A contractor that maintains road, rail and canal embankments builds its own field equipment. Its crews now cut steep banks with hand-held brushcutters. People slip, stones fly, and work stops when the grass is wet. The company needs a remote-controlled tracked slope mower with a front cutting head, so that the operator can stand on safe ground.

The machine cuts grass, brambles and young brushwood, often with hidden stones and wire, in dust, chaff and rain. It must work facing uphill, downhill or across the slope, and must stay put if the radio link or the engine fails. Crews carry diesel and 12 V starting leads. Depots have ordinary hand tools, and the machine travels on the company's existing trailers. Other front tools will follow, so crews must be able to take the head off on site with hand tools.

Sixty machines are needed a year, at a build cost of about €35,000 each.

| Need | Target or limit |
|---|---|
| Slope, any heading, head up or down | 45° |
| Cutting width | at least 1,100 mm |
| Cutting height | one setting at 25 mm or less, one at 35 mm or more |
| Travel speed on the flat | at least 8 km/h |
| Clearance under the raised head, level from side to side | at least 300 mm |
| Head follows cross-slope | at least 10° each way |
| Front tool to be lifted | 300 kg |
| Length × width × height on the trailer | 3,000 × 1,650 × 1,350 mm |
| Mass, tanks full | at most 1,200 kg |
| Full-load work between fills | at least 2 h |
| Radio range | at least 100 m |
| Electrical supply | 12 V |
| Openings in guards over rotating parts | ISO 13857 |

The designer's answer:

**What the slope asks for**

I design for 50°, so that a hole or a bump doesn't use up the 45° limit. At about 1,060 kg with full tanks, the pull down the slope is 1,060 × 9.81 × sin 50° = 8.0 kN. In a turn, one track may have to hold all of it. The lift must raise 300 kg, and fuel, oil and cooling must work at any heading.

**1. Standing on the bank**

- The tracks are 280 mm wide and 1,310 mm over their outsides. To stand across 50°, the centre of mass must lie below 655 / tan 50° = 550 mm. I therefore keep the engine between the tracks and the battery and fuel in the hull.
- Nose-down is harder, because the head hangs in front. The front sprocket stands beside the hood's nose, 1,508 mm ahead of the rear idler. With the head raised I estimate the centre of mass at 0.43 m high and the tipping limit at about 50°. A track 100 mm shorter at the front would tip at about 44°, which is too early.
- A high sprocket would keep its motor out of the dirt, but it would lift two 25 kg motors by about 310 mm and need another wheel at the nose. I take the low sprocket and put a 6 mm steel guard under each motor.

**2. Power to tracks and cutter**

- A shaft drive to the head would have to bend through 45° of lift and also through roll. Generator, inverters and geared electric motors don't suit the cost aim. Hoses cope with both movements, so a 27.5 kW diesel drives hydraulic pumps.
- Engine and pumps are about 1,245 mm long, and the track plates stand 874 mm apart, so the engine lies lengthwise. Its fan is at the rear, away from the cutting, and draws air from a meshed box on top.
- Each sprocket sits directly on a 300 cc wheel motor. Cost decides this: a fast motor would need a planetary gearbox as well.
- At 720 mm of track a turn, the effective radius is 115 mm. Before rolling and turning resistance, each track needs 8.0 / 2 × 115 = 460 N m on 50°, against 700 rated. One track alone needs 920, against a peak of 1,200 and a brake of 1,500.
- At 217 rpm the machine runs at 9.4 km/h.

**3. Track units that a depot can rebuild**

- Each unit is a welded box of a 10 mm inner plate, which carries the motor, and a 6 mm outer plate. Eight M16 bolts hold it to two 70 × 70 × 5 mm cross beams.
- Five bottom rollers and an apex roller run on paired 6204 bearings, the idler on 6306. All sit behind shaft seals.
- The idler slides 20 mm back to tighten the track and 30 mm forward to let it be levered on.

**4. Lifting 300 kg within the trailer's length**

- The arms pivot beside the hull, 530 mm behind its nose. Pivots at the hull's nose, with the same arms, would make the machine about 3,200 mm long.
- Cylinders pushing from below would hang in the grass. Mine slope down from posts on the hull's sides and lift by pulling.
- Their ring area is π/4 × (50² − 30²) = 1,257 mm², so 180 bar gives 22.6 kN each. The lever is shortest, 115 mm, with the head lowest. The pair then gives 5.2 kN m. A 300 kg tool with its centre of mass at the rotor's axis needs 2,943 N × 0.89 m = 2.6 kN m, plus the frame's own weight.
- The arms are 80 × 40 × 5 mm S355 tube. The right one takes 74% of an offset tool, which bends it to about 71 MPa at the cylinder's cross hole. The cylinder pulls 60 mm outside the arm and adds sideways bending, so the load test must cover this section.

**5. A head that follows the ground**

- The head rolls freely on a 40 mm pin, and a stud in a curved slot stops it at 13°. The pin lies 108 mm right of the middle, over the head's centre of mass, so that the raised head hangs level.
- Ground roller and skids share one bolted web each side. Two sets of holes, 24 mm apart in height, set the cut. The lower setting cuts at about 20 mm. The higher one also tips the head 2° nose-up on its roller, and cuts at about 50 mm.
- Three flat-face couplings let the head go without draining oil.

**6. Cutting among stones**

- Fixed blades would take every stone's blow in the shaft. Twenty-two swinging hammers fold back instead. At 56.5 mm pitch and 64 mm width they overlap, and cut 1,250 mm.
- The motor runs at 2,600 rpm. Pulleys of 140 and 125 mm raise that to 2,912 rpm, or 47 m/s at the 155 mm tip radius.
- A motor on the rotor's end would stand about 185 mm out with its hose ends, down among the stumps. It sits on top instead and drives three XPA belts.
- A hammer of about 0.6 kg pulls 0.6 × 0.11 × 305² = 6 kN. Its fully threaded M12 bolt, with 84 mm² in each of two shear planes, sees about 36 MPa.
- The hammers are set in two groups of eleven, each balanced in itself, so that the tube stays straight at speed. They clear the shell by 15 mm.
- A rubber flap across the front hangs to the skids' soles at the lower setting. Whether flap and shell hold flung stones isn't shown: the head needs the thrown-object test of ISO 17101-2, and a chain curtain if it fails.

**7. Stopping without the operator nearby**

- Two relays feed all the pump, brake and fuel coils. Each has its own loop through a contact in the radio receiver and one in the red stop button. Lost signal or a pressed button centres the pumps, closes the spring brakes and stops the engine. If the engine dies by itself, the gear pump's pressure, which holds the brakes open, dies with it.
- The 12 V battery isolator is reached from outside.

**8. Oil and fuel on a tilt**

- The oil tank's vented neck stands in the middle, where the level rises least, and a baffle parts the motor drains from the suctions. The fuel pickup is a weighted hose that follows the fuel.
- The engine's maker must still confirm that its slope sump feeds oil at 50° in every heading. The cooler's 25 kW for water and 7 kW for oil must be checked against the heat of engine and pumps, then tried at full load in chaff.

**How the pieces are made**

- *Hull, plates, tanks, hood, guards and head shell:* laser-cut steel, bent where needed, welded and mostly powder-coated. At sixty a year this needs no press tools. The hood's inset panels are aluminium, riveted in.
- *Beams, arms, posts, rotor and roller tubes:* sawn from stock sections.
- *Pins, bosses, axles, rollers and pulleys:* turned. The lift's pivot bores are finished in line after welding, and the rotor's journals are ground after welding.
- *Sprockets:* plasma cut from 450 HB plate, then drilled and bored.
- *Hammers:* investment cast in 42CrMo4 and hardened. At 1,320 a year they justify a wax die.
- *Pump plate:* milled aluminium, with both pilots cut in one set-up so that the shafts line up.
- *Controller case:* milled aluminium with blind screw holes inside, so that it stays sealed.
- *Bought:* engine, cooler, pumps, motors, cylinders, tracks, bearings, valves, receiver and battery.

**Order of assembly and service**

1. Weld the hull and fit the fuel tank.
2. Lower in engine, pumps and exhaust as one pack on four rubber mounts.
3. Fit cooler, fan guards, bulkhead, equipment stand and oil tank.
4. Slide the battery in through the rear.
5. Pin on the lift, then bolt on the track units and wind on the tracks.
6. Hang the finished head.
7. Lay hoses, then the harnesses along the left side, away from the exhaust.
8. Close the hatch and fit guards, intake box and hood.

For service, the hood opens 60° on a gas spring, the air cleaner lifts out with its top plate, and the battery leaves by its hatch.

**Check against the brief**

- *Slope 45°:* to be tested with the flail head, for which tipping is estimated at about 50° or more. Missed with a 300 kg tool: 130 kg heavier and fully raised, it brings the centre of mass to (1,060 × 0.51 − 130 × 0.47) / 1,190 = 0.40 m behind the front sprocket's axis and about 0.45 m high, so the machine tips nose-down at about 42°. Any tool heavier than the flail head therefore needs a tail weight, sized from the weighed machine so that it tips no earlier than at 50°. Grip on wet turf is unknown. Tow eyes at the tail take a winch rope, which must hold the machine, tail uphill, on wet banks until a test has proved the grip.
- *Cutting width:* met, 1,250 mm.
- *Cutting height:* met, about 20 and 50 mm.
- *Speed:* met by calculation, 9.4 km/h.
- *Clearance under the raised head, level from side to side:* met, about 350 mm at the higher cut setting.
- *Cross-slope:* met, 13° each way.
- *Staying put:* brake torque met by calculation, 1,500 N m a track against 460 on 50°; how fast the brakes close with the engine dead is to be tested.
- *Head off on site:* met; two M10 bolts and one M16 come out with spanners, and the hoses uncouple by hand.
- *300 kg tool:* lifting moment met over the whole travel, if the tool's centre of mass lies no further out than the rotor's axis; the structure's load test is still to be done.
- *Size:* met, about 2,681 × 1,471 × 1,211 mm, over flap screws, belt guard and lamp handle.
- *Mass:* to be weighed; the estimate is 1,000 kg dry and about 1,060 kg full. With a 300 kg tool in place of the flail head's estimated 170 kg it is about 1,190 kg, so a tail weight takes it over the 1,200 kg limit. The buyer must say whether the limit also holds at work, where it is then missed, or only on the trailer, where tool and weight can travel apart from the machine.
- *Running time:* to be tested. About 25 L at 8.2 L/h gives 3 h.
- *Radio:* to be tested on site; the receiver is rated for 150 m.
- *12 V supply:* met; battery, starter, alternator and coils are all 12 V. Starting leads reach the battery through its hatch.
- *Guards:* met by calculation. The 6 mm slots need 10 mm behind them. The belt pulley has 11 and the fan blades 12.5. The fan's hub lies only 9 mm behind the guard's face, so the inner slots start 10 mm outside the hub, which leaves √(10² + 9²) = 13 mm and lets the engine move on its rubbers. The belt guard is closed over the rotor's end, as an 11 mm round hole there would have a turning washer 18 mm behind it, where 80 is asked. Under the motor cover, the slot for the cutter motor's nose would open to about 27 mm past the sliding plate once the belts have stretched, with the pulley only 59 mm behind. A 2 mm cover under the plate's four bolts therefore travels with the motor. It reaches 81 mm from the motor's axis toward the rotor, and the slot ends at most 19 + 42 + 19 = 80 mm away. The tension screw's lug stands 65 mm from the nose to leave the cover room. The bolts stand 64 mm apart along their slots, whose outer ends then open only 3.5 mm with new belts; at 80 mm apart they would open 11.5.
- *Cost:* not costed; bought parts and shop hours must be priced against €35,000 before release. Direct wheel motors, folded sheet and stock sections serve it.

Weak spots, of which I accept the first three and leave the rest open:

- The motor guards clear the ground by only 62 mm.
- The tracks run 30 mm outside the cut on each side, so passes must overlap.
- The cutter can take nearly all the engine's power, so the machine slows when climbing in heavy growth.
- The rotor has no brake of its own. The centred pump shuts off the cutter motor's return, so relief valves at 290 bar brake the motor with 21 × 290 / 20π = 97 N m, its peak in driving. That is 87 N m at the rotor, whose estimated 0.27 kg m² then stops in 0.27 × 305 / 87 = 0.9 s. An anti-cavitation valve, which lets oil round freely from the motor's outlet to its inlet, would let the rotor coast, so the motor is ordered without one. The stop must still be timed.
- Each belt carries 7.3 kW, which needs an endurance test. First it must be checked against the maker's rating for this length, speed and shock; if that falls short, wider pulleys must take a fourth belt, under a deeper guard.
- One cutter hose bends to an estimated 93 mm, where 90 is the least allowed, so its 920 mm length and its elbow's angle must be kept, and the bend measured on the first machine over the whole lift. If it is tighter than 90 mm, the hose's length or elbow must change.

To the buyer: the model that follows lacks the tail weight, which holds up only tools heavier than the flail head. It has no winch either, and a rope at the tail serves one heading only, so wet banks nose-up or across stay open until the grip is proved. The rotor's stop must be timed, and the thrown-object test passed, before any machine is released.

design.py (build123d, millimetres) builds the pieces and their assembly, and ends with product, the parts list, where each made piece names the folder of its shop programs. Its other words: bodies: what moves as one, the first standing still; joins: how the copies of a body hold; joints: a tree, each at 0 in the pose drawn; stops: copies that meet at the end of a range; loops: pins that close a linkage; couples: gears, screws, belts and cables; rolls: how it runs on the floor; order: each copy with the way it comes from, and how far; show: about six seconds of the product at work; along: threaded on before the wire is fixed; yearly: how many are made in a year; spec: the ratings, loads, sizes and flows of such a product; drives: what moves each axis; tools: tool points with their payload; harnesses: wires and cables with their ends, holds and runs, cut to length. Part 1 of 6:

FILE: design.py
"""Remote-controlled tracked slope mower: a diesel-hydrostatic tool carrier with a front flail head."""

import math
from contextlib import contextmanager, nullcontext
from functools import cache

from build123d import *


# x points forward, y to the left, z up. Side outlines are (x, z); a third number is that corner's radius.
FRONT, REAR, LEFT, RIGHT, UP, DOWN = (1, 0, 0), (-1, 0, 0), (0, 1, 0), (0, -1, 0), (0, 0, 1), (0, 0, -1)
SIDES = {"right": -1, "left": 1}
BOTH = (-1, 1)
CUT = Mode.SUBTRACT
ON_BASE = (Align.CENTER, Align.CENTER, Align.MIN)

S235, S355, DC01, C45, CRMO = "mild steel S235", "structural steel S355", "steel DC01", "steel C45", "alloy steel 42CrMo4"
AL_SHEET, AL_PLATE = "aluminium 5052-H32", "aluminium 6061-T6"
ORANGE, BLUE, NAVY, GRAPHITE, HEAT_GREY, ZINC = "#f9a00f paint", "#0f5fd2 paint", "#222840 paint", "#3a3a3f paint", "#6f707a paint", "zinc steel"

# Threads and fasteners
G12, G38 = 20.96, 16.66  # port threads G 1/2 and G 3/8
PITCH = {3: 0.5, 4: 0.7, 5: 0.8, 6: 1, 8: 1.25, 10: 1.5, 12: 1.75, 14: 2, 16: 2, 20: 1.5, 27: 2, G12: 1.814, G38: 1.337}
CLEAR = {3: 3.2, 4: 4.5, 5: 5.5, 6: 7, 8: 9, 10: 11, 12: 13.5, 14: 15, 16: 17.5}
HEXAGON = {5: (8, 3.5, 4.7), 6: (10, 4, 5.2), 8: (13, 5.3, 6.8), 10: (16, 6.4, 8.4), 12: (18, 7.5, 10.8), 14: (21, 8.8, 12.8), 16: (24, 10, 14.8)}  # flats, head, nut
RIVET_D, RIVET_HOLE, WEDGE_LOCK_T = 4, 4.2, 2.5


def polar(radius, angle, centre=(0, 0)):
    return centre[0] + radius * math.cos(math.radians(angle)), centre[1] + radius * math.sin(math.radians(angle))


def ring(diameter, count, start=0, centre=(0, 0)):
    return [polar(diameter / 2, start + 360 * k / count, centre) for k in range(count)]


def grid(dx, dy, centre=(0, 0)):
    return [(centre[0] + i * dx / 2, centre[1] + j * dy / 2) for i in BOTH for j in BOTH]


def heading(a, b):
    return math.degrees(math.atan2(b[1] - a[1], b[0] - a[0]))


def along(a, b, run, aside=0):
    """The point so far from a toward b, and so far to the left of that line."""
    return polar(aside, heading(a, b) + 90, polar(run, heading(a, b), a))


def at(point, z=UP, x=None):
    return Location(Plane(origin=point, z_dir=z, x_dir=x))


def flank(point, y, turn=0):
    """A place in the side view at y, its z axis pointing to the right."""
    return Location(Plane.XZ.offset(-y)) * Pos(point[0], point[1]) * Rot(0, 0, turn)


def outward(points, y):
    """Places on a side face at y, their z axes pointing away from the middle."""
    return [at((p[0], y, p[1]), (0, math.copysign(1, y), 0), FRONT) for p in points]


def both_sides(points, y):
    return outward(points, -y) + outward(points, y)


def plate_at(side, y, thickness, point=(0, 0)):
    """The place of a flat side piece whose inner face lies y from the middle."""
    return flank(point, -y if side < 0 else y + thickness)


# Tracks
TRACK_Y, TRACK_W, TRACK_PITCH, TRACK_LINKS = 515, 280, 72, 53
CARCASS, TREAD_H, TREAD_W, CLEAT_H, CLEAT_W, ZIGZAG = 20, 13, 24, 9, 10, 14
HORN_H, HORN_W, HORN_TAPER, HORN_GAP, TOOTH_WINDOW = 24, 20, 6, 27, (36, 26)
TRACK_T = CARCASS + TREAD_H + CLEAT_H
SPROCKET_TEETH, SPROCKET_T, TOOTH_H, TOOTH_ROOT, TOOTH_TIP = 10, 20, 19, 30, 15
SPROCKET_R = round(SPROCKET_TEETH * TRACK_PITCH / math.tau) - CARCASS / 2
IDLER_R, IDLER_T, IDLER_SEAT, ROLLER_R = 100, 12, 90, 55
SPROCKET = (790, TRACK_T + SPROCKET_R)  # beside the hood's nose, so that the machine stands nose-down on 50 degrees with its head raised
APEX, IDLER = (150, 460), (-718, TRACK_T + IDLER_R)
ROLLERS = [(-468 + 3.5 * TRACK_PITCH * k, TRACK_T + ROLLER_R - 1) for k in range(5)]  # they press 1 into the rubber
TRACK_WHEELS = [(*SPROCKET, SPROCKET_R), (*APEX, ROLLER_R), (*IDLER, IDLER_R)]
ROLLER_L, ROLLER_WAIST, ROLLER_GAP, ROLLER_FLARE = 124, 54, 76, 3
WHEEL_BEARINGS = {"Roller": (20, 28.6, 47, 14), "Idler": (30, 44.6, 72, 19)}  # 6204 and 6306: bore, inner ring, outside, width
AXLES = {"Roller": (25, 12, 35, 32), "Idler": (40, 16, 50, 50)}  # shoulder, thread, collar, the wheel's bore round it
BEARING_END, SEAL_W, SEAL_GAP, WHEEL_PLAY = 53, 7, 1.5, 0.2  # from the wheel's middle; the play at each plate closes as the bolts are tightened
WHEEL_FLOAT = 0.15  # behind each outer ring, so that the bolts' clamp never passes through the balls
FRAME_GAP, FRAME_T, TENSION_TRAVEL = 136, 6, 50
INNER_T, NOSE_SPACERS = 10, [(380, 280), (605, 215)]  # the inner plate carries the motor, and is boxed up to the sprocket
FRAME_IN, FRAME_OUT = TRACK_Y - FRAME_GAP / 2 - INNER_T, TRACK_Y + FRAME_GAP / 2 + FRAME_T
FRAME_FOOT = [(IDLER[0] - 67, 200, 50), (IDLER[0] - 67, 62, 60), (SPROCKET[0], 62, 0)]
INNER_CROWN = [(SPROCKET[0], 243, 0), (APEX[0], 500, 50)]
OUTER_CROWN = [(SPROCKET[0], 215, 0), (APEX[0] + 45, 400, 20), (APEX[0] + 45, 500, 40), (APEX[0] - 45, 500, 40), (APEX[0] - 45, 405, 20)]
BLOCK_W, BLOCK_T, JACK_LUG, JACK_OFF, JACK_L, JACK_GAP = 40, 25, (40, 32, 12), 15, 80, 30
HUB_PILOT, HUB_BOLTS = 67, ring(112, 5, 90)  # wheel hub, five M14 on 112
MOTOR_NOSE, MOTOR_SEAT_R, MOTOR_FLANGE_T, MOTOR_L, MOTOR_TURN, MOTOR_BOLTS = 120, 96, 18, 176, 15, ring(148, 4, 45)  # turned so that its ports look up and back
MOTOR_GUARD, MOTOR_GUARD_T = [(-250, 22), (-49, -85), (49, -85), (94, -7)], 6  # from the sprocket's axis
HUB_FACE = TRACK_Y - SPROCKET_T / 2 - FRAME_IN

# Hull
HULL_REAR, HULL_FRONT, HULL_Y, HULL_FLOOR, HULL_TOP, HULL_T, END_T = -600, 960, 190, 170, 420, 4, 6
DECK = HULL_FLOOR + HULL_T
RAIL, RAIL_T = 60, 8
RAIL_Y, RAIL_SCREW_Z, SKIRT = HULL_Y + RAIL, HULL_TOP - 35, HULL_TOP - 55
BEAM, TUBE_WALL, TUBE_CORNER, BEAMS = 70, 5, 8, [(-330, 245), (150, 245)]
BEAM_FLANGE, BEAM_BOLTS = (180, 120, 10), grid(130, 70)
BEAM_Y, EYE_Y, EYE_T, EYE_HOLE = FRAME_IN - BEAM_FLANGE[2], 300, 10, 28
TOW_EYE, TOW_EYE_R, TOW_EYE_L = (HULL_REAR - 45, 240), 32, 125
HATCH_Y, HATCH_TOP = 160, 398  # the battery's way out through the rear plate
HATCH_SCREWS = grid(2 * HATCH_Y + 28, 190, (0, 295))

# Lift
PIVOT, RAM_PIN, ROD_ARM, LIFT_RANGE = (430, 310), (330, 528), 310, (-15, 30)
ROD_PIN = (PIVOT[0] + ROD_ARM, PIVOT[1])
POST_X, POST_Y, POST_Z, CAP_T = 80, 60, (260, 570), 8
HOSE_BRACKET, HOSE_BRACKET_Z, HOSE_CLIPS_X = [(326, HULL_Y + POST_Y), (326, 322), (203, 322)], 420, (238, 274)  # keeps the travel hoses off the track
CHEEK_T, CHEEK_R, PIN_D, BOSS_D, BUSH_D, BUSH_L = 10, 40, 25, 45, 28, 20
BOSS_L = POST_Y - CHEEK_T - 2
ARM_H, ARM_W, ARM_L, ARM_TAIL = 80, 40, 650, 35
ARM_Y = HULL_Y + (CHEEK_T + POST_Y) / 2
RAM_Y, RAM_BORE, RAM_ROD, RAM_TUBE, RAM_CLOSED, RAM_STROKE, RAM_EYE = 285, 50, 30, 60, 373.5, 125, 30  # the ends of the stroke are the stops of the lift
RAM_BARREL, RAM_SEAT, RAM_PISTON = (29, 285), 76, 40  # barrel: from the eye, length
RAM_PIN_D, RAM_PIN_SINK = 30, 40
KEEPER_T, PIN_GROOVE, KEEPER_SCREWS = 5, 18, [(-27, -18), (-27, 18)]
WASHER_D, WASHER_T, END_THREAD = 45, 5, 22
TOOL_PLATE_H, TOOL_PLATE_T = 104, 12
ROLL_D, ROLL_SEAT, ROLL_BUSH, ROLL_BOSS, ROLL_L, ROLL_GROOVE, ROLL_GAP = 40, 50, 44, 60, 57, 30, 5.5
ROLL_Y, STUD_ARM, STUD_D, STUD_THREAD = -108, 200, 30, 30  # the pin lies over the head's centre of mass, so that the head hangs level
STUD_Y = ROLL_Y + STUD_ARM
ROLL_RANGE, HEAD_KEEPER_T, HEAD_KEEPER_SCREWS = 13, 8, [(-32, 32), (32, 32)]
THRUST_PAD, THRUST_Y = (30, 90, 5), 162  # a push on a corner of the head goes into one pad, and pulls on the roll stop or the keeper
COUPLER_X, COUPLER_T, COUPLER_D, COUPLER_ENDS, COUPLERS = 610, 6, 27, (-62, 110), [(18, 185), (78, 185), (48, 125)]
COUPLER_OUTLINE = [(-15, ARM_H / 2, 0), (ARM_W / 2, ARM_H / 2, 0), (ARM_W / 2, -30, 0), (50, -30), (112, 60), (112, 225, 25), (-15, 225, 25)]

# Engine, pumps and cooler
CRANK = (150, 0, 520)  # the flywheel housing's face
ENGINE = Pos(CRANK)
SAE5_D, SAE5_PILOT, SAE5_BOLTS = 356, 314.3, ring(333.4, 8, 22.5)  # SAE 5 flywheel housing
SAE_B, SAE_A = (101.6, 146, 12), (82.55, 106.4, 10)  # SAE B and SAE A two-bolt flanges: pilot, bolt span, thread
PUMP_PLATE_T, SPIGOT_H, PILOT_PLAY, PUMP_L, PUMP_FLANGE_T, COUPLING_BOLTS = 16, 4, 0.04, 164, 14, ring(200, 6)
FEET_X, FOOT_W, FOOT_T, FOOT_BOLT_Z, FOOT_SPAN, BLOCK_Y, PAD_Y = (-320, 105), 80, 8, 505, 46, 140, 180  # on crankcase and flywheel housing, each side of the power pack's centre of mass
MOUNT_D, MOUNT_PAD, MOUNT_HOLE, MOUNT_SLEEVE, SNUBBER_T, MOUNT_Y = 48, 20, 32, 20, 3, 216  # a rubber each side of the rail, on a through bolt
MOUNT_H = MOUNT_PAD + SNUBBER_T
FAN_Z, FAN_D, FAN_X, FAN_BOLTS, ALTERNATOR = 170, 380, -615, ring(50, 4, 45), (175, 280)  # from the crankshaft
FAN_BELT_X, FAN_WHEELS = -584, [(0, 0, 60), (*ALTERNATOR, 32), (0, FAN_Z, 55)]
FAN_GUARD_R, FAN_GUARD_GAP, FAN_GUARD_BOLTS = (42, 228), 12, [polar(217, a) for a in (-20, 10, 68)]  # one half, from the fan's axis
FAN_SLOT_W, FAN_SLOTS = 6, [(72, 96, 18), (100, 148, 36), (152, 200, 55)]  # radii and count; the blades lie 12.5 behind the outer face, the hub 13 from the inner ends, and ISO 13857 asks 10
FAN_RING_R, FAN_RING_H, FAN_GUARD_SPLIT = FAN_D / 2 + 12, FAN_GUARD_GAP - 1, 3
SHROUD_X, SHROUD_TOP, PANEL_T = (-600, -470), 932, 3
PANEL_Y = RAIL_Y + PANEL_T
NIP_GUARD, NIP_GUARD_X = [(PANEL_Y, 696), (PANEL_Y, 860), (140, 860), (-30, 775)], (-505, -454, -414)  # over the fan belt
PULLEY_GUARD_Y, PULLEY_GUARD_Z = -15, (725, 769)  # over the fan pulley's right half
PULLEY_GUARD_SCREWS = outward([(-490, 710), (-490, 745)], -PANEL_Y - PANEL_T)
NIP_GUARD_SCREWS = outward([(-490, 720), (-490, 825)], PANEL_Y + PANEL_T)
COOLER_X, COOLER_SCREWS = (-595, -515), [(-550, 500), (-550, 860)]
WATER_PORTS, OIL_PORTS, WATER_D, HOSE_WALL = [(-190, 880), (-195, 505)], [(195, 885), (195, 510)], 30, 4
SHROUD_SCREWS = [(x, RAIL_SCREW_Z) for x in (-570, -510)]
GUARD_OUTLINE = [(-465, SKIRT), (118, SKIRT), (118, 535), (40, 620), (-140, 620), (-205, 690), (-300, 690), (-325, 762), (-465, 762)]
GUARD_SCREWS = [(x, RAIL_SCREW_Z) for x in (-430, -170, 90)]

# Intake box, lamp and stop button
BOX_X, BOX_Y, BOX_Z, BOX_T = (-900, -530), 335, (938, 1180), 1.5
SCREEN_RIM, SCREEN_Z, MESH_LAP, MESH_T = 22, (980, 1160), 8, 1  # the frame round the four windows
DUCT_TOP, DUCT_FOOT, DUCT_FRONT, THIN = (-895, 926), (-612, 428), -574, 2
DUCT_SCREWS = [(-587, z) for z in (471, 614, 757, 900)]
BOX_SCREWS = [at((x, s * 295, BOX_Z[0] + 16), way) for x, way in zip(BOX_X, (REAR, FRONT)) for s in BOTH]
BRIDGE_X, BRIDGE_Y, BRIDGE_TOP = (-526, -446), (-165, 250), 995
BRIDGE_SCREWS = [Pos(-500, y, SHROUD_TOP + 2 * PANEL_T) for y in (-145, 0, 145)]
LAMP, STOP = Pos(-475, -110, BRIDGE_TOP), Pos(-482, 208, BRIDGE_TOP)
LAMP_W, LAMP_H, LAMP_X, LAMP_Z, STOP_W, STOP_H, STOP_SCREWS = 156, 103, (25, 108), 74, 68, 53, [(-20, -27), (20, 27)]

# Exhaust
SILENCER, SILENCER_X, SILENCER_D, PIPE_D, PIPE_WALL = (-320, 829), (-495, -195), 100, 45, 2
BEND_X, BEND_R, BEND_LEAN, OUTLET_X, PIPE_FLANGE_T, PIPE_BOLT_SPAN = -115, 75, -40, -198, 8, 80
OUTLET = polar(2 * BEND_R, BEND_LEAN, SILENCER)
OUTLET_BOLTS = ring(PIPE_BOLT_SPAN, 2, BEND_LEAN + 90, OUTLET)
PIPE_LEGS = (BEND_X - SILENCER_X[1] + 20, BEND_X - OUTLET_X - 2)
TAIL_X, TAIL_L, PIPE_GASKET_T = -592, 150, 1.5
SHIELD_R, SHIELD_T, SHIELD_L, SHIELD_ARC, SHIELD_SLOT, SHIELD_PITCH, SHIELD_ROWS = 58, 1.5, 310, 200, (56, 11), 82, (-39, -13, 13, 39)
SADDLES_X, SADDLE_T, SADDLE_SCREWS = (-415, -235), 4, [(28, -20), (28, 20)]
CARRIER_X, CARRIER_Z, CARRIER_SCREWS = (-440, -160), (785, 945), [(-310, -125), (-190, -125)]

# Bulkhead, tanks and equipment stand
BULKHEAD_X, BULKHEAD_TOP = 240, 960
WING_OUTLINE = [(125, SKIRT), (225, SKIRT, 3), (225, HULL_TOP, 0), (BULKHEAD_X + 1, HULL_TOP, 0), (BULKHEAD_X + 1, BULKHEAD_TOP, 0), (78, BULKHEAD_TOP, 0), (22, 905), (26, 650), (125, 540)]
WING_SCREWS = [(x, RAIL_SCREW_Z) for x in (148, 202)]
CLEANER, CLEANER_D, STACK, CLEANER_SCREWS, AIR_D = (130, 850), 150, (92, -200), [(110, -60), (170, -60)], 48
TOP_LEDGE, TOP_LEDGE_X, TOP_SCREW_SPAN = (80, 16, 6), 192, 54
TOP_SCREWS = grid(TOP_SCREW_SPAN, 2 * RAIL_Y - TOP_LEDGE[1], (TOP_LEDGE_X, 0))
STAND_X, STAND_Z, STAND_SCREWS = (660, 750), (358, 880), [(682, 392), (720, 392)]
OIL_X, OIL_Y, OIL_Z, OIL_EAR, OIL_BOLTS = (BULKHEAD_X, 732), 145, (705, 880), 174, grid(320, 110, (0, 800))
OIL_FILLER, OIL_FILTER, FILTER_D, FILTER_SPAN = (sum(OIL_X) / 2, 0), (420, 70), 66, 90  # the vented neck stands in the middle, where the oil rises least
DRAIN_BOSSES, CHARGE_BOSSES = {"right": (272, -115), "left": (315, 112), "cutter": (318, -112)}, [(372, -76), (505, -60), (505, -100)]
SUCTION_BOSS, PLUG_BOSS, BAFFLE_X = (500, 100), (290, -50), 350  # the baffle parts the motors' drains from the suctions
OIL_LEVEL = at((OIL_FILLER[0] - 60, -OIL_Y, 826), RIGHT)  # so full, the suctions stay covered and the cap stays dry on 50 degrees
FUEL_X, FUEL_Y, FUEL_TOP, FUEL_FOOT = (260, 720), 175, 345, 30
FUEL_NECK, FUEL_NECK_LEGS, FUEL_NECK_R = at((FUEL_X[1] - 5, -60, 312), RIGHT, FRONT), (125, 75), 75  # it rises in the open nose of the hull, under the hood
FUEL_UNIT = Pos(sum(FUEL_X) / 2, 0, FUEL_TOP + CHEEK_T) * Rot(0, 0, 90)
PICKUP_BORE, PICKUP_X, PICKUP_DROP, PICKUP_REACH, STRAINER = 5, 14, 160, 160, (26, 45)  # the weighted hose follows the fuel to the low side
FUEL_SCREWS = [Pos(x, s * 130, DECK + THIN) for x in (FUEL_X[0] - 18, FUEL_X[1] + 18) for s in BOTH]
NECK_D, NECK_L, PORT_BOSS, PORT_SPIGOT, PORT_SINK, PORT_H = 50, 56, 35, 28, 4, 12
BATTERY, BATTERY_SIZE, STRAP_W = Pos(HULL_REAR + 95, 0, DECK + THIN), (175, 242, 175), 40  # case LB2, low in the tail against the head's weight
BATTERY_PAD_T, BATTERY_PAD_SQUEEZED = 3, 2.5
STRAP_TOP = BATTERY_SIZE[2] + BATTERY_PAD_SQUEEZED + PANEL_T
STRAP_SCREWS, STRAP_TOE = [Pos(0, s * 144, PANEL_T) for s in BOTH], 156
VALVE, VALVE_SCREWS = Pos(STAND_X[1] - PANEL_T, 0, 398), [(-100, 0), (100, 0)]

# Hood
HOOD_LINE = [(985, 370), (900, 810), (680, 950), (247, 980)]  # from the nose up and back
HOOD_HEM = [(247, 765), (495, 738, 20), (630, 635, 20), (630, 545, 20), (780, 450, 20), (830, 370)]
HOOD_WINDOW = [(897, 575), (860, 792), (675, 917), (285, 943), (280, 813), (492, 787), (815, 578)]
HOOD_Y, HOOD_BEND, INSET_T, INSET_LAP, TOP_WINDOW_Y, NOSE_WINDOW_Y = 193, 4, 1.5, 18, 160, 140
HOOD_RIB = 25  # left standing each side of a bend, under the top panel
NOSE_WINDOW, TOP_WINDOW = (52, 108), (170, 70)  # along the nose from its foot; from the foot and from the rear edge
HINGE, HOOD_OPENS, LUG_Y, LUG_T, SHOULDER_D, SHOULDER_L = (262, 965), 60, 176, 8, 10, 12
STRUT_FOOT, STRUT_FOOT_Y, STRUT_BOSS, LATCH = (690, 524), 176.5, 30, (680, 622)  # the latch is on the right
STRUT_TOP = along(*HOOD_LINE[2:], 180, THIN + STRUT_BOSS / 2 + 0.05)  # its boss is welded to side and top
STRUT_SHUT = math.dist(STRUT_FOOT, STRUT_TOP)
STRUT_STROKE = math.dist(STRUT_FOOT, polar(math.dist(HINGE, STRUT_TOP), heading(HINGE, STRUT_TOP) + HOOD_OPENS, HINGE)) - STRUT_SHUT
BUFFERS = [(s * 120, 385) for s in BOTH]

# Flail head, from the rotor's axis
ROTOR = (1312, 175)
HEAD = Pos(ROTOR[0], 0, ROTOR[1])
HEAD_Y, SIDE_T, SHELL_T = 644, 6, 4
HEAD_OUT = HEAD_Y + SIDE_T
SHELL_LINE = [(450, 22), (450, 77), (140, 135), (60, 174), (-47, 174), (-127, 127), (-174, 47), (-174, -30)]
SIDE_OUTLINE = [(-275, 0), (-275, -85), (-140, -85), (-125, -140), (305, -140), (420, -45), (456, 20), (456, 86, 5), (145, 146), (65, 186)]
SIDE_CROWN, SIDE_TOWER = [(-52, 186), (-138, 136), (-190, 55)], [(30, 186), (-22, 294), (-150, 348), (-232, 280), (-232, 130)]
ROLL_AXIS = (PIVOT[0] + ARM_L + TOOL_PLATE_T + ROLL_GAP - ROTOR[0], PIVOT[1] - ROTOR[1])  # at the hitch plate's rear face
HITCH_OUTLINE, HITCH_T, HITCH_WEB, RIB_T = [(175, 78), (40, 78), (-175, 55)], 10, (102, 96), 8
RIB_Y, GUSSET_Y = -ROLL_Y - HITCH_WEB[0] / 2 - RIB_T, -ROLL_Y + HITCH_WEB[0] / 2
ROTOR_D, ROTOR_WALL, ROTOR_Y, JOURNAL_D, STUB_SHOULDER, WRAP_D, WRAP_T = 100, 6, 622, 40, 48, 130, 4
HAMMERS, HAMMER_PITCH, HAMMER_TURN, HAMMER_R = 22, 56.5, 360 / 11, 78  # two sets of eleven, half a turn apart, so that forces and couples cancel
HAMMER_STEPS = [0, 5, 8, 2, 6, 10, 3, 7, 1, 4, 9]  # round the tube: each set balances within itself, so that the tube stays straight at speed
HAMMER_BOSS, HAMMER_W, BLADE_W, HAMMER_BORE, FLAIL_LUG_T, FLAIL_GAP, FLAIL_HOLE = 38, 30, 64, 18.5, 8, 32, 12.5
BALANCE_H, BALANCE_W, BALANCE_T = 14, 36, 12
END_ROOM = 3  # the shoulders stand clear of the bearings, whose grub screws locate the shafts
SLOT_COVER, SLOT_COVER_T = [(36, -140), (36, -84), (67, -67), (67, -35)], 10  # one half
UCF_BOLTS, UCFL_SPAN = grid(102, 102), 99  # flange bearing units UCF208 and UCFL205
GROUND_D, GROUND_WALL, GROUND_Y, GROUND_STUB, GROUND_JOURNAL, GROUND_DISC_T = 110, 4, 610, 30, 25, 12
GROUND_ROLLER = (-207, GROUND_D / 2 - ROTOR[1])
SKID_LINE, SKID_W, SKID_T = [(370, -110), (290, -157), (-232, -157), (-312, -110)], 50, 8  # toe and heel both rise at 30 degrees
SKID_BOLTS, HEIGHT_STEP = [(-250, -38), (-200, -38), (220, -65), (320, -65)], 24
BELT_ANGLE, BELT_CENTRES, MOTOR_PULLEY, ROTOR_PULLEY = 120, 254.2, 140, 125  # for XPA 925 belts
GROOVES, GROOVE_PITCH, GROOVE_TOP, GROOVE_DEPTH, GROOVE_ANGLE, GROOVE_RISE, BELT_H = 3, 15, 12.9, 14, 38, 2.8, 9  # section SPA
PULLEY_Y, PULLEY_W, PULLEY_HUB, KEY_L = 703, 50, 38, 28
JOURNAL_GRIND, JOURNAL_STOCK = (JOURNAL_D - 0.01, HEAD_OUT + 2 - END_ROOM - ROTOR_Y, PULLEY_Y - ROTOR_Y), 0.4  # h6; from and to, measured from the rotor tube's end
ROTOR_SEAT, MOTOR_SEAT = (35, 10, 8, 5), (25, 8, 7, 4)  # shaft, key width, key height, keyseat depth: DIN 6885
CUTTER = polar(BELT_CENTRES, BELT_ANGLE)
SLIDE_PLATE, SLIDE_T, SLIDE_TRAVEL, SLIDE_SPANS = (106, 134, 13), 12, 38, (64, 108)  # half of the travel lets the belts on, of which the tension screw allows 15 before its head meets the rotor's bearing; half takes up their stretch
SLIDE_COVER, BELT_JACK_L, BELT_JACK_GAP = [(64, 32), (40, 65), (-81, 65)], 110, 65  # one half; the cover travels with the motor, and the tension lug stands clear of it
SLIDE_BOLTS = grid(*SLIDE_SPANS)
BELT_GUARD = [(-58, -92), (75, -92), (112, -5), (-20, 276), (-146, 331), (-216, 273), (-216, 165)]
GUARD_DEPTH, PILLARS, PILLAR_D = 112, [(-36, 260), (86, -5), (-193, 160)], 16
VENTS, VENT, VENT_PITCH, VENT_FIRST = 6, (130, 6), 25, (-60, 127)  # the pulley lies 11 behind the outer face: ISO 13857 asks 10 behind such a slot
MOTOR_COVER, MOTOR_COVER_W = [(56, 177), (22, 177), (-36, 290), (-150, 330), (-224, 268), (-224, 150)], 139
FLAP_Z, FLAP_T, FLAP_STRIP, FLAP_BOLTS = (SKID_LINE[1][1] - SKID_T, 78), 8, 30, [(150 * k, 42) for k in range(-4, 5)]  # the flap hangs down to the skids' soles

# Controller
CONTROLLER = at((STAND_X[1], 0, 735), FRONT, LEFT)
CASE, CASE_WALL, CASE_FLOOR, CASE_CORNER, CASE_EAR, CASE_SCREWS = (230, 200, 45), 10, 11, 10, 18, grid(248, 160)
LID_SCREWS, LID_THREAD, GASKET_T = grid(218, 188) + [(17, -95), (-17, 95)], 10, 1.5
BOARD, BOARD_Y, STANDOFF_H = (200, 120, 1.6), 24, 12
BOARD_HOLES = [(x, -50) for x in (-94, -25, 60, 94)] + [(x, 54) for x in (-94, 0, 94)]
GLANDS_X, GLAND_Z = (-78, -42, -4, 38, 78), 29


def clip_seat(host, size, point, run=FRONT, normal=RIGHT):
    return host, size, at(point, normal, Vector(run).cross(Vector(normal)))


def side_clips(size, z):
    return [clip_seat(host, size, (x, y - CLIP_BAR_T, z)) for host, (x, y, *_) in CLIP_BARS.items()]


# Cable clips along each harness, all on the left side
CLIP_LEG, CLIP_T, CLIP_WALL, CLIP_BAR_W, CLIP_BAR_T, TRAVEL_HOSE_D = 12, 1, 2.8, 30, 6, 22
CLIP_BARS = {"Clip strip": (STAND_X[0] + 20, HULL_Y - HULL_T - PANEL_T, 432, 585), "Cable post": (420, HULL_Y - HULL_T, 380, 590)}  # x, y of the back, foot, top
CLIPS = {"Starter": [clip_seat("Hull tub", 18, (x, HULL_Y - HULL_T, 368)) for x in (-270, -120)],
         "Power": [*side_clips(8, 462), *(clip_seat("Hull tub", 8, (x, HULL_Y - HULL_T, z)) for x, z in ((200, 362), (-10, 325), (-225, 320)))],
         "Pumps": [side_clips(10, 501)[0], side_clips(6, 501)[1]],
         "Rear": [*side_clips(10, 537), clip_seat("Bulkhead", 10, (150, RAIL_Y, 590), (1, 0, -1)), clip_seat("Bulkhead", 10, (65, RAIL_Y, 720), (3, 0, -4)),
                  clip_seat("Engine block", 8, (-230, 166, 858), REAR, LEFT), clip_seat("Lamp bridge", 8, (-460, 40, BRIDGE_TOP), FRONT, UP)],
         "Radio": [*side_clips(8, 573), clip_seat("Bulkhead", 8, (170, RAIL_Y, 655), (-1, 0, 2))]}


# ---------------------------------------------------------------- sketches and features

def outline(points, radius=0):
    """A polygon with rounded corners."""
    with BuildSketch() as shape:
        Polygon(*[p[:2] for p in points], align=None)
        for p in points:
            if r := p[2] if len(p) > 2 else radius:
                fillet(shape.vertices().sort_by_distance((p[0], p[1], 0))[0], r)
    return shape.sketch


def shifted(points, distance):
    """The open polyline that runs so far to the left of the given one."""
    ways = [heading(a, b) for a, b in zip(points, points[1:])]
    turns = [0, *((b - a + 180) % 360 - 180 for a, b in zip(ways, ways[1:])), 0]
    return [polar(distance / math.cos(math.radians(t / 2)), w + t / 2 + 90, p) for p, w, t in zip(points, [ways[0], *ways], turns)]


def folded(points, thickness, radius):
    """The section of a bent sheet that lies to the left of the polyline, with that inside radius."""
    left = [(heading(b, c) - heading(a, b)) % 360 < 180 for a, b, c in zip(points, points[1:], points[2:])]
    near = [0, *(radius + thickness * turn for turn in left), 0]
    far = [0, *(radius + thickness * (not turn) for turn in left), 0]
    return outline([(*p, r) for p, r in zip(points, near)] + [(*p, r) for p, r in zip(shifted(points, thickness), far)][::-1])


def half_section(points):
    """The half section (radius, z) of a round piece; a third number chamfers that corner."""
    with BuildSketch() as shape:
        Polygon(*[p[:2] for p in points], align=None)
        for p in points:
            if len(p) > 2:
                chamfer(shape.vertices().sort_by_distance((p[0], p[1], 0))[0], p[2])
    return Plane.XZ * shape.sketch


def with_mirror(points):
    return points + [(p[0], -p[1], *p[2:]) for p in points[::-1]]


def wraps(wheels):
    """For wheels (x, y, radius) in anticlockwise order: where a belt runs onto each, and how far round."""
    off = [heading(a, b) - math.degrees(math.acos((a[2] - b[2]) / math.dist(a[:2], b[:2]))) for a, b in zip(wheels, wheels[1:] + wheels[:1])]
    return [(off[k - 1], (off[k] - off[k - 1]) % 360) for k in range(len(wheels))]


def belt_shape(wheels, out=0):
    """The area inside a belt that lies so far outside the wheels."""
    with BuildSketch() as shape:
        with BuildLine():
            arcs = [CenterArc(w[:2], w[2] + out, *wrap) for w, wrap in zip(wheels, wraps(wheels))]
            for a, b in zip(arcs, arcs[1:] + arcs[:1]):
                Line(a @ 1, b @ 0)
        make_face()
    return shape.sketch


def oval(span, middle, end):
    """A two-bolt flange along x."""
    return belt_shape([(span / 2, 0, end / 2), (0, 0, middle / 2), (-span / 2, 0, end / 2), (0, 0, middle / 2)])


def box_tube(width, height):
    with BuildSketch() as shape:
        RectangleRounded(width, height, TUBE_CORNER)
        RectangleRounded(width - 2 * TUBE_WALL, height - 2 * TUBE_WALL, TUBE_CORNER - TUBE_WALL, mode=CUT)
    return shape.sketch


def spline(play=0):
    """SAE B spline, 13 teeth."""
    return outline([polar(r + play, 360 * (k + f) / 13) for k in range(13) for r, f in ((9.5, 0), (11, 0.35), (11, 0.65))])


def holes(places, diameter, depth=12):
    with Locations(*places):
        Hole(diameter / 2, depth)


def clip_screws(piece):
    return [seat * Pos(size / 2 + CLIP_LEG, 0) for seats in CLIPS.values() for host, size, seat in seats if host == piece]


def block(x, y, z, radius=0, mode=Mode.ADD):
    """A block between the given limits, with all edges rounded."""
    solid = Solid.make_box(x[1] - x[0], y[1] - y[0], z[1] - z[0], Plane((x[0], y[0], z[0])))
    add(solid.fillet(radius, solid.edges()) if radius else solid, mode=mode)


def boss(start, way, diameter, length, edge=0, mode=Mode.ADD):
    """A round boss from a point, its ends chamfered."""
    solid = Solid.make_cylinder(diameter / 2, length, Plane(origin=start, z_dir=way))
    add(solid.chamfer(edge, None, solid.edges().filter_by(GeomType.CIRCLE)) if edge else solid, mode=mode)


def hexagon(flats, z0, z1):
    extrude(Plane.XY.offset(z0) * outline(ring(flats / math.cos(math.pi / 6), 6)), z1 - z0)


def tapped(threads):
    """Tapped holes of a bought unit: (mouth, way out, diameter, depth)."""
    for mouth, way, d, depth in threads:
        boss(mouth, -Vector(way), d, depth, mode=CUT)


def flat_ring(outside, bore, thickness):
    with BuildPart() as part:
        with BuildSketch():
            Circle(outside / 2)
            Circle(bore / 2, mode=CUT)
        extrude(amount=thickness)
    return part.part


# ---------------------------------------------------------------- the list of pieces

PIECES = {}


def made(name, material, finish, **more):
    PIECES[name] = {"folder": name.lower().replace(" ", "_"), "material": material, "finish": finish, **more}
    return cache


def bought(name, sold_as, material, finish, grams, female=(), male=(), **more):
    threads = [{"male": outside, "d": d, "pitch": PITCH[d], "from": list(p), "to": list(Vector(p) + Vector(way) * (length if outside else -length))}
               for outside, listed in ((False, female), (True, male)) for p, way, d, length in listed]
    PIECES[name] = {"bought": sold_as, "material": material, "finish": finish, "grams": grams, **({"threads": threads} if threads else {}), **more}
    return cache


# ---------------------------------------------------------------- fasteners

@cache
def make_hex_bolt(d, length):
    with BuildPart() as bolt:
        hexagon(HEXAGON[d][0], 0, HEXAGON[d][1])
        revolve(half_section([(0, 0), (0, -length), (d / 2, -length, 0.6), (d / 2, 0)]))
    return bolt.part


@cache
def make_cap_screw(d, length):
    head, key = {3: (5.5, 2.5), 4: (7, 3), 6: (10, 5), 8: (13, 6), 10: (16, 8), 12: (18, 10)}[d]
    with BuildPart() as screw:
        revolve(half_section([(0, -length), (d / 2, -length, 0.4), (d / 2, 0), (head / 2, 0), (head / 2, d, d / 10), (0, d)]))
        with BuildSketch(Plane.XY.offset(d)):
            RegularPolygon(key / 2, 6, major_radius=False)
        extrude(amount=-0.55 * d, mode=CUT)
    return screw.part


@cache
def make_button_screw(d, length):
    head, key = 1.75 * d, {6: 4, 8: 5}[d]
    with BuildPart() as screw:
        revolve(half_section([(0, -length), (d / 2, -length, 0.6), (d / 2, 0), (head / 2, 0), (head / 2, 0.55 * d), (0, 0.55 * d)]))
        fillet(screw.edges().filter_by(GeomType.CIRCLE).sort_by(Axis.Z)[-1], 0.47 * d)
        with BuildSketch(Plane.XY.offset(0.55 * d)):
            RegularPolygon(key / 2, 6, major_radius=False)
        extrude(amount=-0.35 * d, mode=CUT)
    return screw.part


@cache
def make_grub_screw(d, length):
    with BuildPart() as screw:
        revolve(half_section([(0, -length), (d / 2, -length, 0.6), (d / 2, 0), (0, 0)]))
        with BuildSketch():
            RegularPolygon(d / 4, 6, major_radius=False)
        extrude(amount=-0.39 * length, mode=CUT)
    return screw.part


@cache
def make_nut(d):
    with BuildPart() as nut:
        hexagon(HEXAGON[d][0], 0, HEXAGON[d][2])
        Hole(d / 2)
    return nut.part


@cache
def make_lock_nut(d):
    flats, _, height = HEXAGON[d]
    with BuildPart() as nut:
        hexagon(flats, 0, height)
        with Locations((0, 0, height)):
            Cone(0.47 * flats, 0.4 * flats, 0.3 * d, align=ON_BASE)
        Hole(d / 2)
    return nut.part


WASHERS = {10: (20, 10.5, 2), 12: (24, 13, 2.5)}


@cache
def make_washer(d):
    return flat_ring(*WASHERS[d])


def weld_nut(d, flats, height):
    with BuildPart() as nut:
        hexagon(flats, 0, height)
        Hole(d / 2)
    return nut.part


@bought("Wedge-lock washer", "wedge-lock washer pair M8, 13.5 x 8.7 x 2.5", "steel", ZINC, 1.6)
def make_wedge_lock_washer():
    return flat_ring(13.5, 8.7, WEDGE_LOCK_T)


@bought("Weld nut M6", "hexagon weld nut M6, DIN 929, plain", "steel", NAVY, 3, [((0, 0, 5), UP, 6, 5)])
def make_weld_nut_m6():
    return weld_nut(6, 11, 5)


@bought("Weld nut M8", "hexagon weld nut M8, DIN 929, plain", "steel", NAVY, 6, [((0, 0, 6.5), UP, 8, 6.5)])
def make_weld_nut_m8():
    return weld_nut(8, 14, 6.5)


@bought("Weld nut M12", "hexagon weld nut M12, DIN 929, plain", "steel", ORANGE, 17, [((0, 0, 10), UP, 12, 10)])
def make_weld_nut_m12():
    return weld_nut(12, 19, 10)


@bought("Weld nut M16", "hexagon weld nut M16, DIN 929, plain", "steel", NAVY, 30, [((0, 0, 13), UP, 16, 13)])
def make_weld_nut_m16():
    return weld_nut(16, 24, 13)


PIECES["Rivet"] = {"bought": f"RIVET {RIVET_D}x{THIN + INSET_T}", "finish": ORANGE}


@cache
def make_rivet():
    r, head, rise, grip = RIVET_D / 2, 0.875 * RIVET_D, 0.6 * RIVET_D, THIN + INSET_T
    with BuildPart() as rivet:
        with BuildSketch(Plane.XZ):
            with BuildLine():
                Polyline((head, 0), (r, 0), (r, -grip), (head, -grip))
                TangentArc((0, rise), (head, 0), tangent=(1, 0))
                TangentArc((0, -grip - rise), (head, -grip), tangent=(1, 0))
                Line((0, rise), (0, -grip - rise))
            make_face()
        revolve()
    return rivet.part


# ---------------------------------------------------------------- hull

@made("Hull tub", S355, NAVY)
def make_hull_tub():
    with BuildPart() as tub:
        with BuildSketch(Plane.YZ.offset(HULL_REAR)):
            add(folded([(-HULL_Y, HULL_TOP), (-HULL_Y, HULL_FLOOR), (HULL_Y, HULL_FLOOR), (HULL_Y, HULL_TOP)], HULL_T, 2 * HULL_T))
        extrude(amount=HULL_FRONT - HULL_REAR)
        with BuildSketch(Plane.XZ):
            with Locations(*BEAMS):
                RectangleRounded(BEAM + 0.2, BEAM + 0.2, TUBE_CORNER)
        extrude(amount=HULL_Y, both=True, mode=CUT)
        holes(both_sides(STAND_SCREWS, HULL_Y) + FUEL_SCREWS + [BATTERY * p for p in STRAP_SCREWS], CLEAR[8])
        holes([Pos(x, 0, DECK) for x in (-390, -150, HULL_FRONT - 40)], 22)  # drains
        holes([ISOLATOR * Pos(p) for p in ISOLATOR_SCREWS] + clip_screws("Hull tub"), CLEAR[6])
        holes([ISOLATOR], ISOLATOR_D + 2)
    return tub.part


HULL_END = [(-HULL_Y, HULL_TOP), (-HULL_Y, HULL_FLOOR, 3 * HULL_T), (HULL_Y, HULL_FLOOR, 3 * HULL_T), (HULL_Y, HULL_TOP)]


@made("Hull rear plate", S355, NAVY)
def make_hull_rear_plate():
    arch = [(-HATCH_Y, HULL_FLOOR), (-HATCH_Y, HATCH_TOP, 20), (HATCH_Y, HATCH_TOP, 20), (HATCH_Y, HULL_FLOOR)]
    with BuildPart() as plate:
        with BuildSketch():
            add(outline(HULL_END[:2] + arch + HULL_END[2:], 2))
        extrude(amount=END_T)
        holes(HATCH_SCREWS, 6)
    return plate.part


@made("Battery hatch", S235, NAVY)
def make_battery_hatch():
    with BuildPart() as hatch:
        with BuildSketch():
            with Locations((0, (HULL_FLOOR + HULL_TOP) / 2)):
                RectangleRounded(2 * (HULL_Y - HULL_T), HULL_TOP - HULL_FLOOR, 3 * HULL_T)
        extrude(amount=PANEL_T)
        holes(HATCH_SCREWS, CLEAR[6])
    return hatch.part


@made("Hull front plate", S355, NAVY)
def make_hull_front_plate():
    with BuildPart() as plate:
        with BuildSketch():
            add(outline(HULL_END, 2))
        extrude(amount=END_T)
        holes(BUFFERS, 6)
    return plate.part


RAILS = {s: Pos(0, s * RAIL_Y, HULL_TOP) * Rot(180 if s > 0 else -90, 0, 0) for s in BOTH}


def hull_rail(side):
    local = RAILS[side].inverse()
    with BuildPart() as rail:
        with BuildSketch(Plane.YZ.offset(HULL_REAR)):
            add(outline([(0, 0), (RAIL, 0), (RAIL, RAIL_T), (RAIL_T, RAIL_T), (RAIL_T, RAIL), (0, RAIL)]))
        extrude(amount=BULKHEAD_X - HULL_REAR)
        holes([local * p for p in outward(SHROUD_SCREWS + GUARD_SCREWS + WING_SCREWS, side * RAIL_Y)], 8)
        holes([local * Pos(x, side * MOUNT_Y, HULL_TOP) for x in FEET_X], MOUNT_HOLE)
    return rail.part


@made("Right rail", S355, NAVY)
def make_right_rail():
    return hull_rail(-1)


@made("Left rail", S355, NAVY)
def make_left_rail():
    return hull_rail(1)


def beam_length(length):
    with BuildPart() as beam:
        extrude(box_tube(BEAM, BEAM), length / 2, both=True)
    return beam.part


@made("Cross beam", S355, NAVY)
def make_cross_beam():
    return beam_length(2 * BEAM_Y)


@made("Beam flange", S355, NAVY)
def make_beam_flange():
    with BuildPart() as flange:
        with BuildSketch():
            RectangleRounded(*BEAM_FLANGE[:2], 15)
        extrude(amount=BEAM_FLANGE[2])
        holes(BEAM_BOLTS + [(0, 0)], CLEAR[16])  # the middle one vents the beam
    return flange.part


@made("Lifting eye", S355, NAVY)
def make_lifting_eye():
    with BuildPart() as eye:  # the two on the ram posts stand over the centre of mass and lift the whole machine; the rear two take lashings
        with BuildSketch():
            add(outline([(-27, 0), (27, 0), (27, 70, 26), (-27, 70, 26)]))
        extrude(amount=EYE_T)
        holes([(0, 43)], EYE_HOLE)
    return eye.part


@made("Tow eye", S355, NAVY)
def make_tow_eye():
    with BuildPart() as eye:  # for the winch rope
        with BuildSketch():
            Circle(TOW_EYE_R)
            add(outline(with_mirror([(TOW_EYE_L, TOW_EYE_R, 10), (0, TOW_EYE_R)])))
        extrude(amount=EYE_T)
        Hole(EYE_HOLE / 2)
    return eye.part


@made("Ram post", S355, NAVY)
def make_ram_post():
    with BuildPart() as post:
        extrude(box_tube(POST_X, POST_Y), POST_Z[1] - POST_Z[0])
        holes([at((0, 0, RAM_PIN[1] - POST_Z[0]), LEFT)], BOSS_D, POST_Y)
    return post.part


@made("Post cap", S235, NAVY)
def make_post_cap():
    with BuildPart() as cap:
        with BuildSketch():
            RectangleRounded(POST_X - 4, POST_Y - 4, 6)
        extrude(amount=CAP_T)
    return cap.part


def trunnion(root):
    """A welded socket for the pin of a ram's eye; z = 0 is its face."""
    body = RAM_Y - RAM_EYE / 2 - 0.5 - root
    with BuildPart() as socket:
        revolve(half_section([(0, -body), (BOSS_D / 2 - 0.1, -body, 1), (BOSS_D / 2 - 0.1, 0, 1), (RAM_PIN_D / 2, 0, 0.8), (RAM_PIN_D / 2, -RAM_PIN_SINK), (0, -RAM_PIN_SINK)]))
        Hole(5)
    return socket.part


@made("Post trunnion", S355, NAVY)
def make_post_trunnion():
    return trunnion(HULL_Y)


def pivot_lug(tail, screws):
    with BuildPart() as lug:
        with BuildSketch():
            add(outline([(-tail, -CHEEK_R), (0, -CHEEK_R), (0, CHEEK_R), (-tail, CHEEK_R)]))
            Circle(CHEEK_R)
        extrude(amount=CHEEK_T)
        Hole(PIN_D / 2)
        if screws:
            holes(screws, 8)
    return lug.part


@made("Pivot doubler", S355, NAVY)
def make_pivot_doubler():
    return pivot_lug(PIVOT[0] - RAM_PIN[0] - POST_X / 2, [])


@made("Pivot cheek", S355, NAVY)
def make_pivot_cheek():
    return pivot_lug(PIVOT[0] - RAM_PIN[0] + POST_X / 4, KEEPER_SCREWS)


# ---------------------------------------------------------------- track units

def track_plate_sketch(crown):
    with BuildSketch() as shape:
        add(outline(FRAME_FOOT + crown))
        with Locations(APEX, *ROLLERS):
            Circle(CLEAR[12] / 2, mode=CUT)
        with Locations((IDLER[0] + 5, IDLER[1])):
            SlotCenterToCenter(TENSION_TRAVEL, CLEAR[16], mode=CUT)
    return shape.sketch


@made("Inner track plate", S355, NAVY)
def make_inner_track_plate():
    with BuildPart() as plate:
        with BuildSketch():
            add(track_plate_sketch(INNER_CROWN))
            with Locations(SPROCKET):
                Circle(MOTOR_SEAT_R)
                Circle(MOTOR_NOSE / 2 + 0.2, mode=CUT)
            add(outline([(-205, 170), (25, 170), (25, 385), (-205, 310)], 30), mode=CUT)  # lets mud out
        extrude(amount=INNER_T)
        holes([(x, z - 24) for x, z in NOSE_SPACERS], 12)  # drains
        holes([Pos(SPROCKET) * Rot(0, 0, -MOTOR_TURN) * Pos(p) for p in MOTOR_BOLTS], CLEAR[12])
        holes([Pos(beam) * Pos(p) for beam in BEAMS for p in BEAM_BOLTS + [(0, 0)]], CLEAR[16])
    return plate.part


@made("Outer track plate", S355, NAVY)
def make_outer_track_plate():
    with BuildPart() as plate:
        with BuildSketch():
            add(track_plate_sketch(OUTER_CROWN))
            with Locations(SPROCKET):
                Circle(SPROCKET_R + TOOTH_H + 8, mode=CUT)
        extrude(amount=FRAME_T)
        fillet(plate.edges().filter_by(Axis.Z).sort_by(Axis.X)[-2:], 8)
    return plate.part


@made("Track spacer", S355, NAVY)
def make_track_spacer():
    return beam_length(FRAME_GAP)


@made("Motor guard", S355, NAVY)
def make_motor_guard():
    with BuildPart() as guard:  # a skid under the travel motor and its hose ends, which also stiffens the plate's nose
        with BuildSketch():
            add(folded(MOTOR_GUARD, MOTOR_GUARD_T, 2 * MOTOR_GUARD_T))
        extrude(amount=MOTOR_L)
    return guard.part


def jack_lug():
    width, height, thickness = JACK_LUG
    with BuildPart() as lug:
        with BuildSketch():
            add(outline([(-JACK_OFF, -width / 2), (height - JACK_OFF, -width / 2, 10), (height - JACK_OFF, width / 2, 10), (-JACK_OFF, width / 2)]))
        extrude(amount=thickness)
        Hole(6)
    return lug.part


@made("Tension lug", S355, NAVY, threads=[{"male": False, "d": 12, "pitch": PITCH[12], "from": [0, 0, 0], "to": [0, 0, JACK_LUG[2]]}])
def make_tension_lug():
    return jack_lug()


PIECES["Belt tension lug"] = {**PIECES["Tension lug"], "finish": ORANGE}


@made("Tension block", S235, ZINC)
def make_tension_block():
    with BuildPart() as slide:
        Box(BLOCK_W, BLOCK_W, BLOCK_T, align=ON_BASE)
        Hole(CLEAR[16] / 2)
    return slide.part


def wheel_bore(kind):
    *_, outside, width = WHEEL_BEARINGS[kind]
    seat, shoulder = (outside - 0.02) / 2, BEARING_END - width - WHEEL_FLOAT  # N7, as the outer ring turns
    return [(seat, ROLLER_L / 2, 0.5), (seat, shoulder), (AXLES[kind][3] / 2, shoulder)]


@made("Track roller", C45, "black paint")
def make_track_roller():
    with BuildPart() as roller:  # its flared flanks gather the track's tapered horns
        revolve(half_section(with_mirror([(ROLLER_WAIST / 2, ROLLER_GAP / 2 - ROLLER_FLARE), (ROLLER_R, ROLLER_GAP / 2), (ROLLER_R, ROLLER_L / 2, 3), *wheel_bore("Roller")])))
    return roller.part


@made("Idler hub", S355, NAVY)
def make_idler_hub():
    with BuildPart() as hub:
        revolve(half_section(with_mirror([(IDLER_SEAT / 2 + 2, ROLLER_GAP / 2), (IDLER_SEAT / 2, ROLLER_GAP / 2), (IDLER_SEAT / 2, ROLLER_L / 2, 1), *wheel_bore("Idler")])))
    return hub.part


@made("Idler disc", S355, NAVY)
def make_idler_disc():
    with BuildPart() as disc:
        with BuildSketch():
            Circle(IDLER_R)
            Circle(IDLER_SEAT / 2 + 0.15, mode=CUT)
            with PolarLocations((IDLER_R + IDLER_SEAT / 2) / 2, 6):
                Circle(13, mode=CUT)
        extrude(amount=IDLER_T)
    return disc.part


def wheel_axle(kind):
    (bore, *_, width), (shoulder, thread, *_) = WHEEL_BEARINGS[kind], AXLES[kind]
    seat, end = (bore - 0.02) / 2, FRAME_GAP / 2 - 1  # g6 with its phosphate, as the inner ring stands still; it ends inside its collars
    with BuildPart() as axle:
        revolve(half_section([(0, -end), *with_mirror([(seat, -end, 0.8), (seat, width - BEARING_END), (shoulder / 2, width - BEARING_END)]), (0, end)]))
        holes([(0, 0, s * end) for s in BOTH], thread, 2 * thread)
    return axle.part


@made("Roller axle", C45, "blackened steel")
def make_roller_axle():
    return wheel_axle("Roller")


@made("Idler axle", C45, "blackened steel")
def make_idler_axle():
    return wheel_axle("Idler")


def axle_collar(kind):
    """It carries the bolt's clamp from the track plate to the bearing's inner ring, and the seal runs on it."""
    bore, nose = WHEEL_BEARINGS[kind][0] / 2 + 0.05, WHEEL_BEARINGS[kind][1] / 2 - 0.8
    radius, length = AXLES[kind][2] / 2, FRAME_GAP / 2 - WHEEL_PLAY - BEARING_END
    with BuildPart() as collar:
        revolve(half_section([(bore, 0, 0.5), (nose, 0), (nose, 1), (radius, 1, 1), (radius, length, 1), (bore, length)]))
    return collar.part


@made("Roller collar", C45, "chrome")
def make_roller_collar():
    return axle_collar("Roller")


@made("Idler collar", C45, "chrome")
def make_idler_collar():
    return axle_collar("Idler")


def shaft_seal(kind):
    lip, outside = AXLES[kind][2] / 2, WHEEL_BEARINGS[kind][2] / 2
    with BuildPart() as seal:
        revolve(half_section([(lip + 1, 0), (outside, 0), (outside, SEAL_W), (lip + 1, SEAL_W), (lip, SEAL_W - 1), (lip, 2)]))
    return seal.part


@bought("Roller seal", "radial shaft seal 35 x 47 x 7 with dust lip, DIN 3760 AS", "rubber NBR", "black rubber", 9)
def make_roller_seal():
    return shaft_seal("Roller")


@bought("Idler seal", "radial shaft seal 50 x 72 x 7 with dust lip, DIN 3760 AS", "rubber NBR", "black rubber", 24)
def make_idler_seal():
    return shaft_seal("Idler")


def bearing_ring(kind, outer):
    bore, between, outside, width = WHEEL_BEARINGS[kind]
    return flat_ring(outside, between + 0.1, width) if outer else flat_ring(between, bore, width)

WHEEL_BEARING, IDLER_BEARING = "sealed deep-groove ball bearing 6204-2RS C3", "sealed deep-groove ball bearing 6306-2RS C3"


@bought("Bearing outer ring", WHEEL_BEARING, "bearing steel 100Cr6", "bright steel", 75)
def make_bearing_outer_ring():
    return bearing_ring("Roller", True)


@bought("Bearing inner ring", WHEEL_BEARING, "bearing steel 100Cr6", "bright steel", 32)
def make_bearing_inner_ring():
    return bearing_ring("Roller", False)


@bought("Idler bearing outer ring", IDLER_BEARING, "bearing steel 100Cr6", "bright steel", 240)
def make_idler_bearing_outer_ring():
    return bearing_ring("Idler", True)


@bought("Idler bearing inner ring", IDLER_BEARING, "bearing steel 100Cr6", "bright steel", 110)
def make_idler_bearing_inner_ring():
    return bearing_ring("Idler", False)


@made("Sprocket", "wear steel 450 HB", NAVY)
def make_sprocket():
    root, tip = SPROCKET_R - 2, SPROCKET_R + TOOTH_H
    tooth = outline([(root, -TOOTH_ROOT / 2), (tip, -TOOTH_TIP / 2, 5), (tip, TOOTH_TIP / 2, 5), (root, TOOTH_ROOT / 2)])
    with BuildPart() as sprocket:
        with BuildSketch():
            Circle(SPROCKET_R)
            with PolarLocations(0, SPROCKET_TEETH, 90):
                add(tooth)
        extrude(amount=SPROCKET_T)
        Hole(HUB_PILOT / 2)
        holes(HUB_BOLTS, CLEAR[14], SPROCKET_T)
    return sprocket.part


WHEEL_MOTOR = "hydraulic orbital wheel motor 300 cc, 320 bar, taper roller bearings, spring-applied brake 1500 N m with a release screw for towing"
TRAVEL_PORTS = [((-76, 0, z), REAR, G12, 14) for z in (-92, -127)]
BRAKE_PORT, DRAIN_PORT = (((-76, s * 14, -160), REAR, G38, 12) for s in BOTH)
WHEEL_MOTOR_THREADS = TRAVEL_PORTS + [BRAKE_PORT, DRAIN_PORT]
HUB_THREADS = [((*p, HUB_FACE), UP, 14, 16) for p in HUB_BOLTS]


@bought("Travel motor", WHEEL_MOTOR, "cast iron", "black paint", 20000, WHEEL_MOTOR_THREADS)
def make_travel_motor():
    with BuildPart() as motor:  # bearing nose, flange, gear set, distributor, brake
        revolve(half_section([(0, -MOTOR_L), (64, -MOTOR_L, 6), (64, -135, 2), (60, -135), (60, -80), (64, -80, 2), (64, 0),
                              (MOTOR_NOSE / 2, 0), (MOTOR_NOSE / 2, HUB_FACE - 18, 2), (0, HUB_FACE - 18)]))
        extrude(belt_shape([(*p, 12) for p in MOTOR_BOLTS]), -MOTOR_FLANGE_T)
        block((-76, -45), (-27, 27), (2 - MOTOR_L, -74), 2)
        boss((0, 0, -70), UP, 60.1, MOTOR_L, mode=CUT)
        holes(MOTOR_BOLTS, CLEAR[12], MOTOR_FLANGE_T)
        tapped(WHEEL_MOTOR_THREADS)
    return motor.part


HUB_TAPER = [(22, HUB_FACE - 16), (20, HUB_FACE + 16), (0, HUB_FACE + 16)]  # 1 in 8; its nut is not drawn, and its key is one with the shaft
HUB_KEY = (15, 25), (-6, 6), (HUB_FACE - 16, HUB_FACE + 14)


@bought("Travel motor shaft", WHEEL_MOTOR, "steel", "bright steel", 2900)
def make_travel_motor_shaft():
    with BuildPart() as shaft:
        revolve(half_section([(0, -69.9), (30, -69.9), (30, HUB_FACE - 16), *HUB_TAPER]))
        block(*HUB_KEY)
    return shaft.part


@bought("Travel motor hub", WHEEL_MOTOR, "steel", "blackened steel", 2100, HUB_THREADS)
def make_travel_motor_hub():
    with BuildPart() as hub:
        revolve(half_section([*HUB_TAPER[::-1], (72, HUB_FACE - 16), (72, HUB_FACE), (HUB_PILOT / 2 - 0.05, HUB_FACE), (HUB_PILOT / 2 - 0.05, HUB_FACE + 24, 2), (0, HUB_FACE + 24)]))
        block(*HUB_KEY, mode=CUT)
        tapped(HUB_THREADS)
    return hub.part


def track_places(phase):
    """One place a pitch on the cord line, x along the track and y outward; phase 0 lies under the sprocket."""
    wheels = [(x, y, r + CARCASS / 2) for x, y, r in TRACK_WHEELS]
    legs = [(w, *wrap, math.radians(wrap[1]) * w[2], math.sqrt(math.dist(w[:2], n[:2]) ** 2 - (w[2] - n[2]) ** 2)) for w, n, wrap in zip(wheels, wheels[1:] + wheels[:1], wraps(wheels))]
    pitch = sum(arc + run for *_, arc, run in legs) / TRACK_LINKS
    places, gone = [], phase * pitch
    for wheel, start, turn, arc, run in legs:
        while gone < arc + run and len(places) < TRACK_LINKS:
            angle = start + turn * min(gone / arc, 1)
            places.append(Pos(polar(max(gone - arc, 0), angle + 90, polar(wheel[2], angle, wheel))) * Rot(0, 0, angle - 90))
            gone += pitch
        gone -= arc + run
    return places


def zigzag_bar(width, z0, z1):
    line = [(ZIGZAG * (-1) ** k, k * (TRACK_W - 4) / 4) for k in range(-2, 3)]
    with BuildPart() as bar:
        with BuildSketch(Plane.XY.offset(z0)):
            add(outline([(x + width / 2, y) for x, y in line] + [(x - width / 2, y) for x, y in line[::-1]]))
        extrude(amount=z1 - z0)
    return bar.part


TRACK = f"rubber track {TRACK_W} x {TRACK_PITCH} x {TRACK_LINKS} with steel cords, cores and slope cleats"
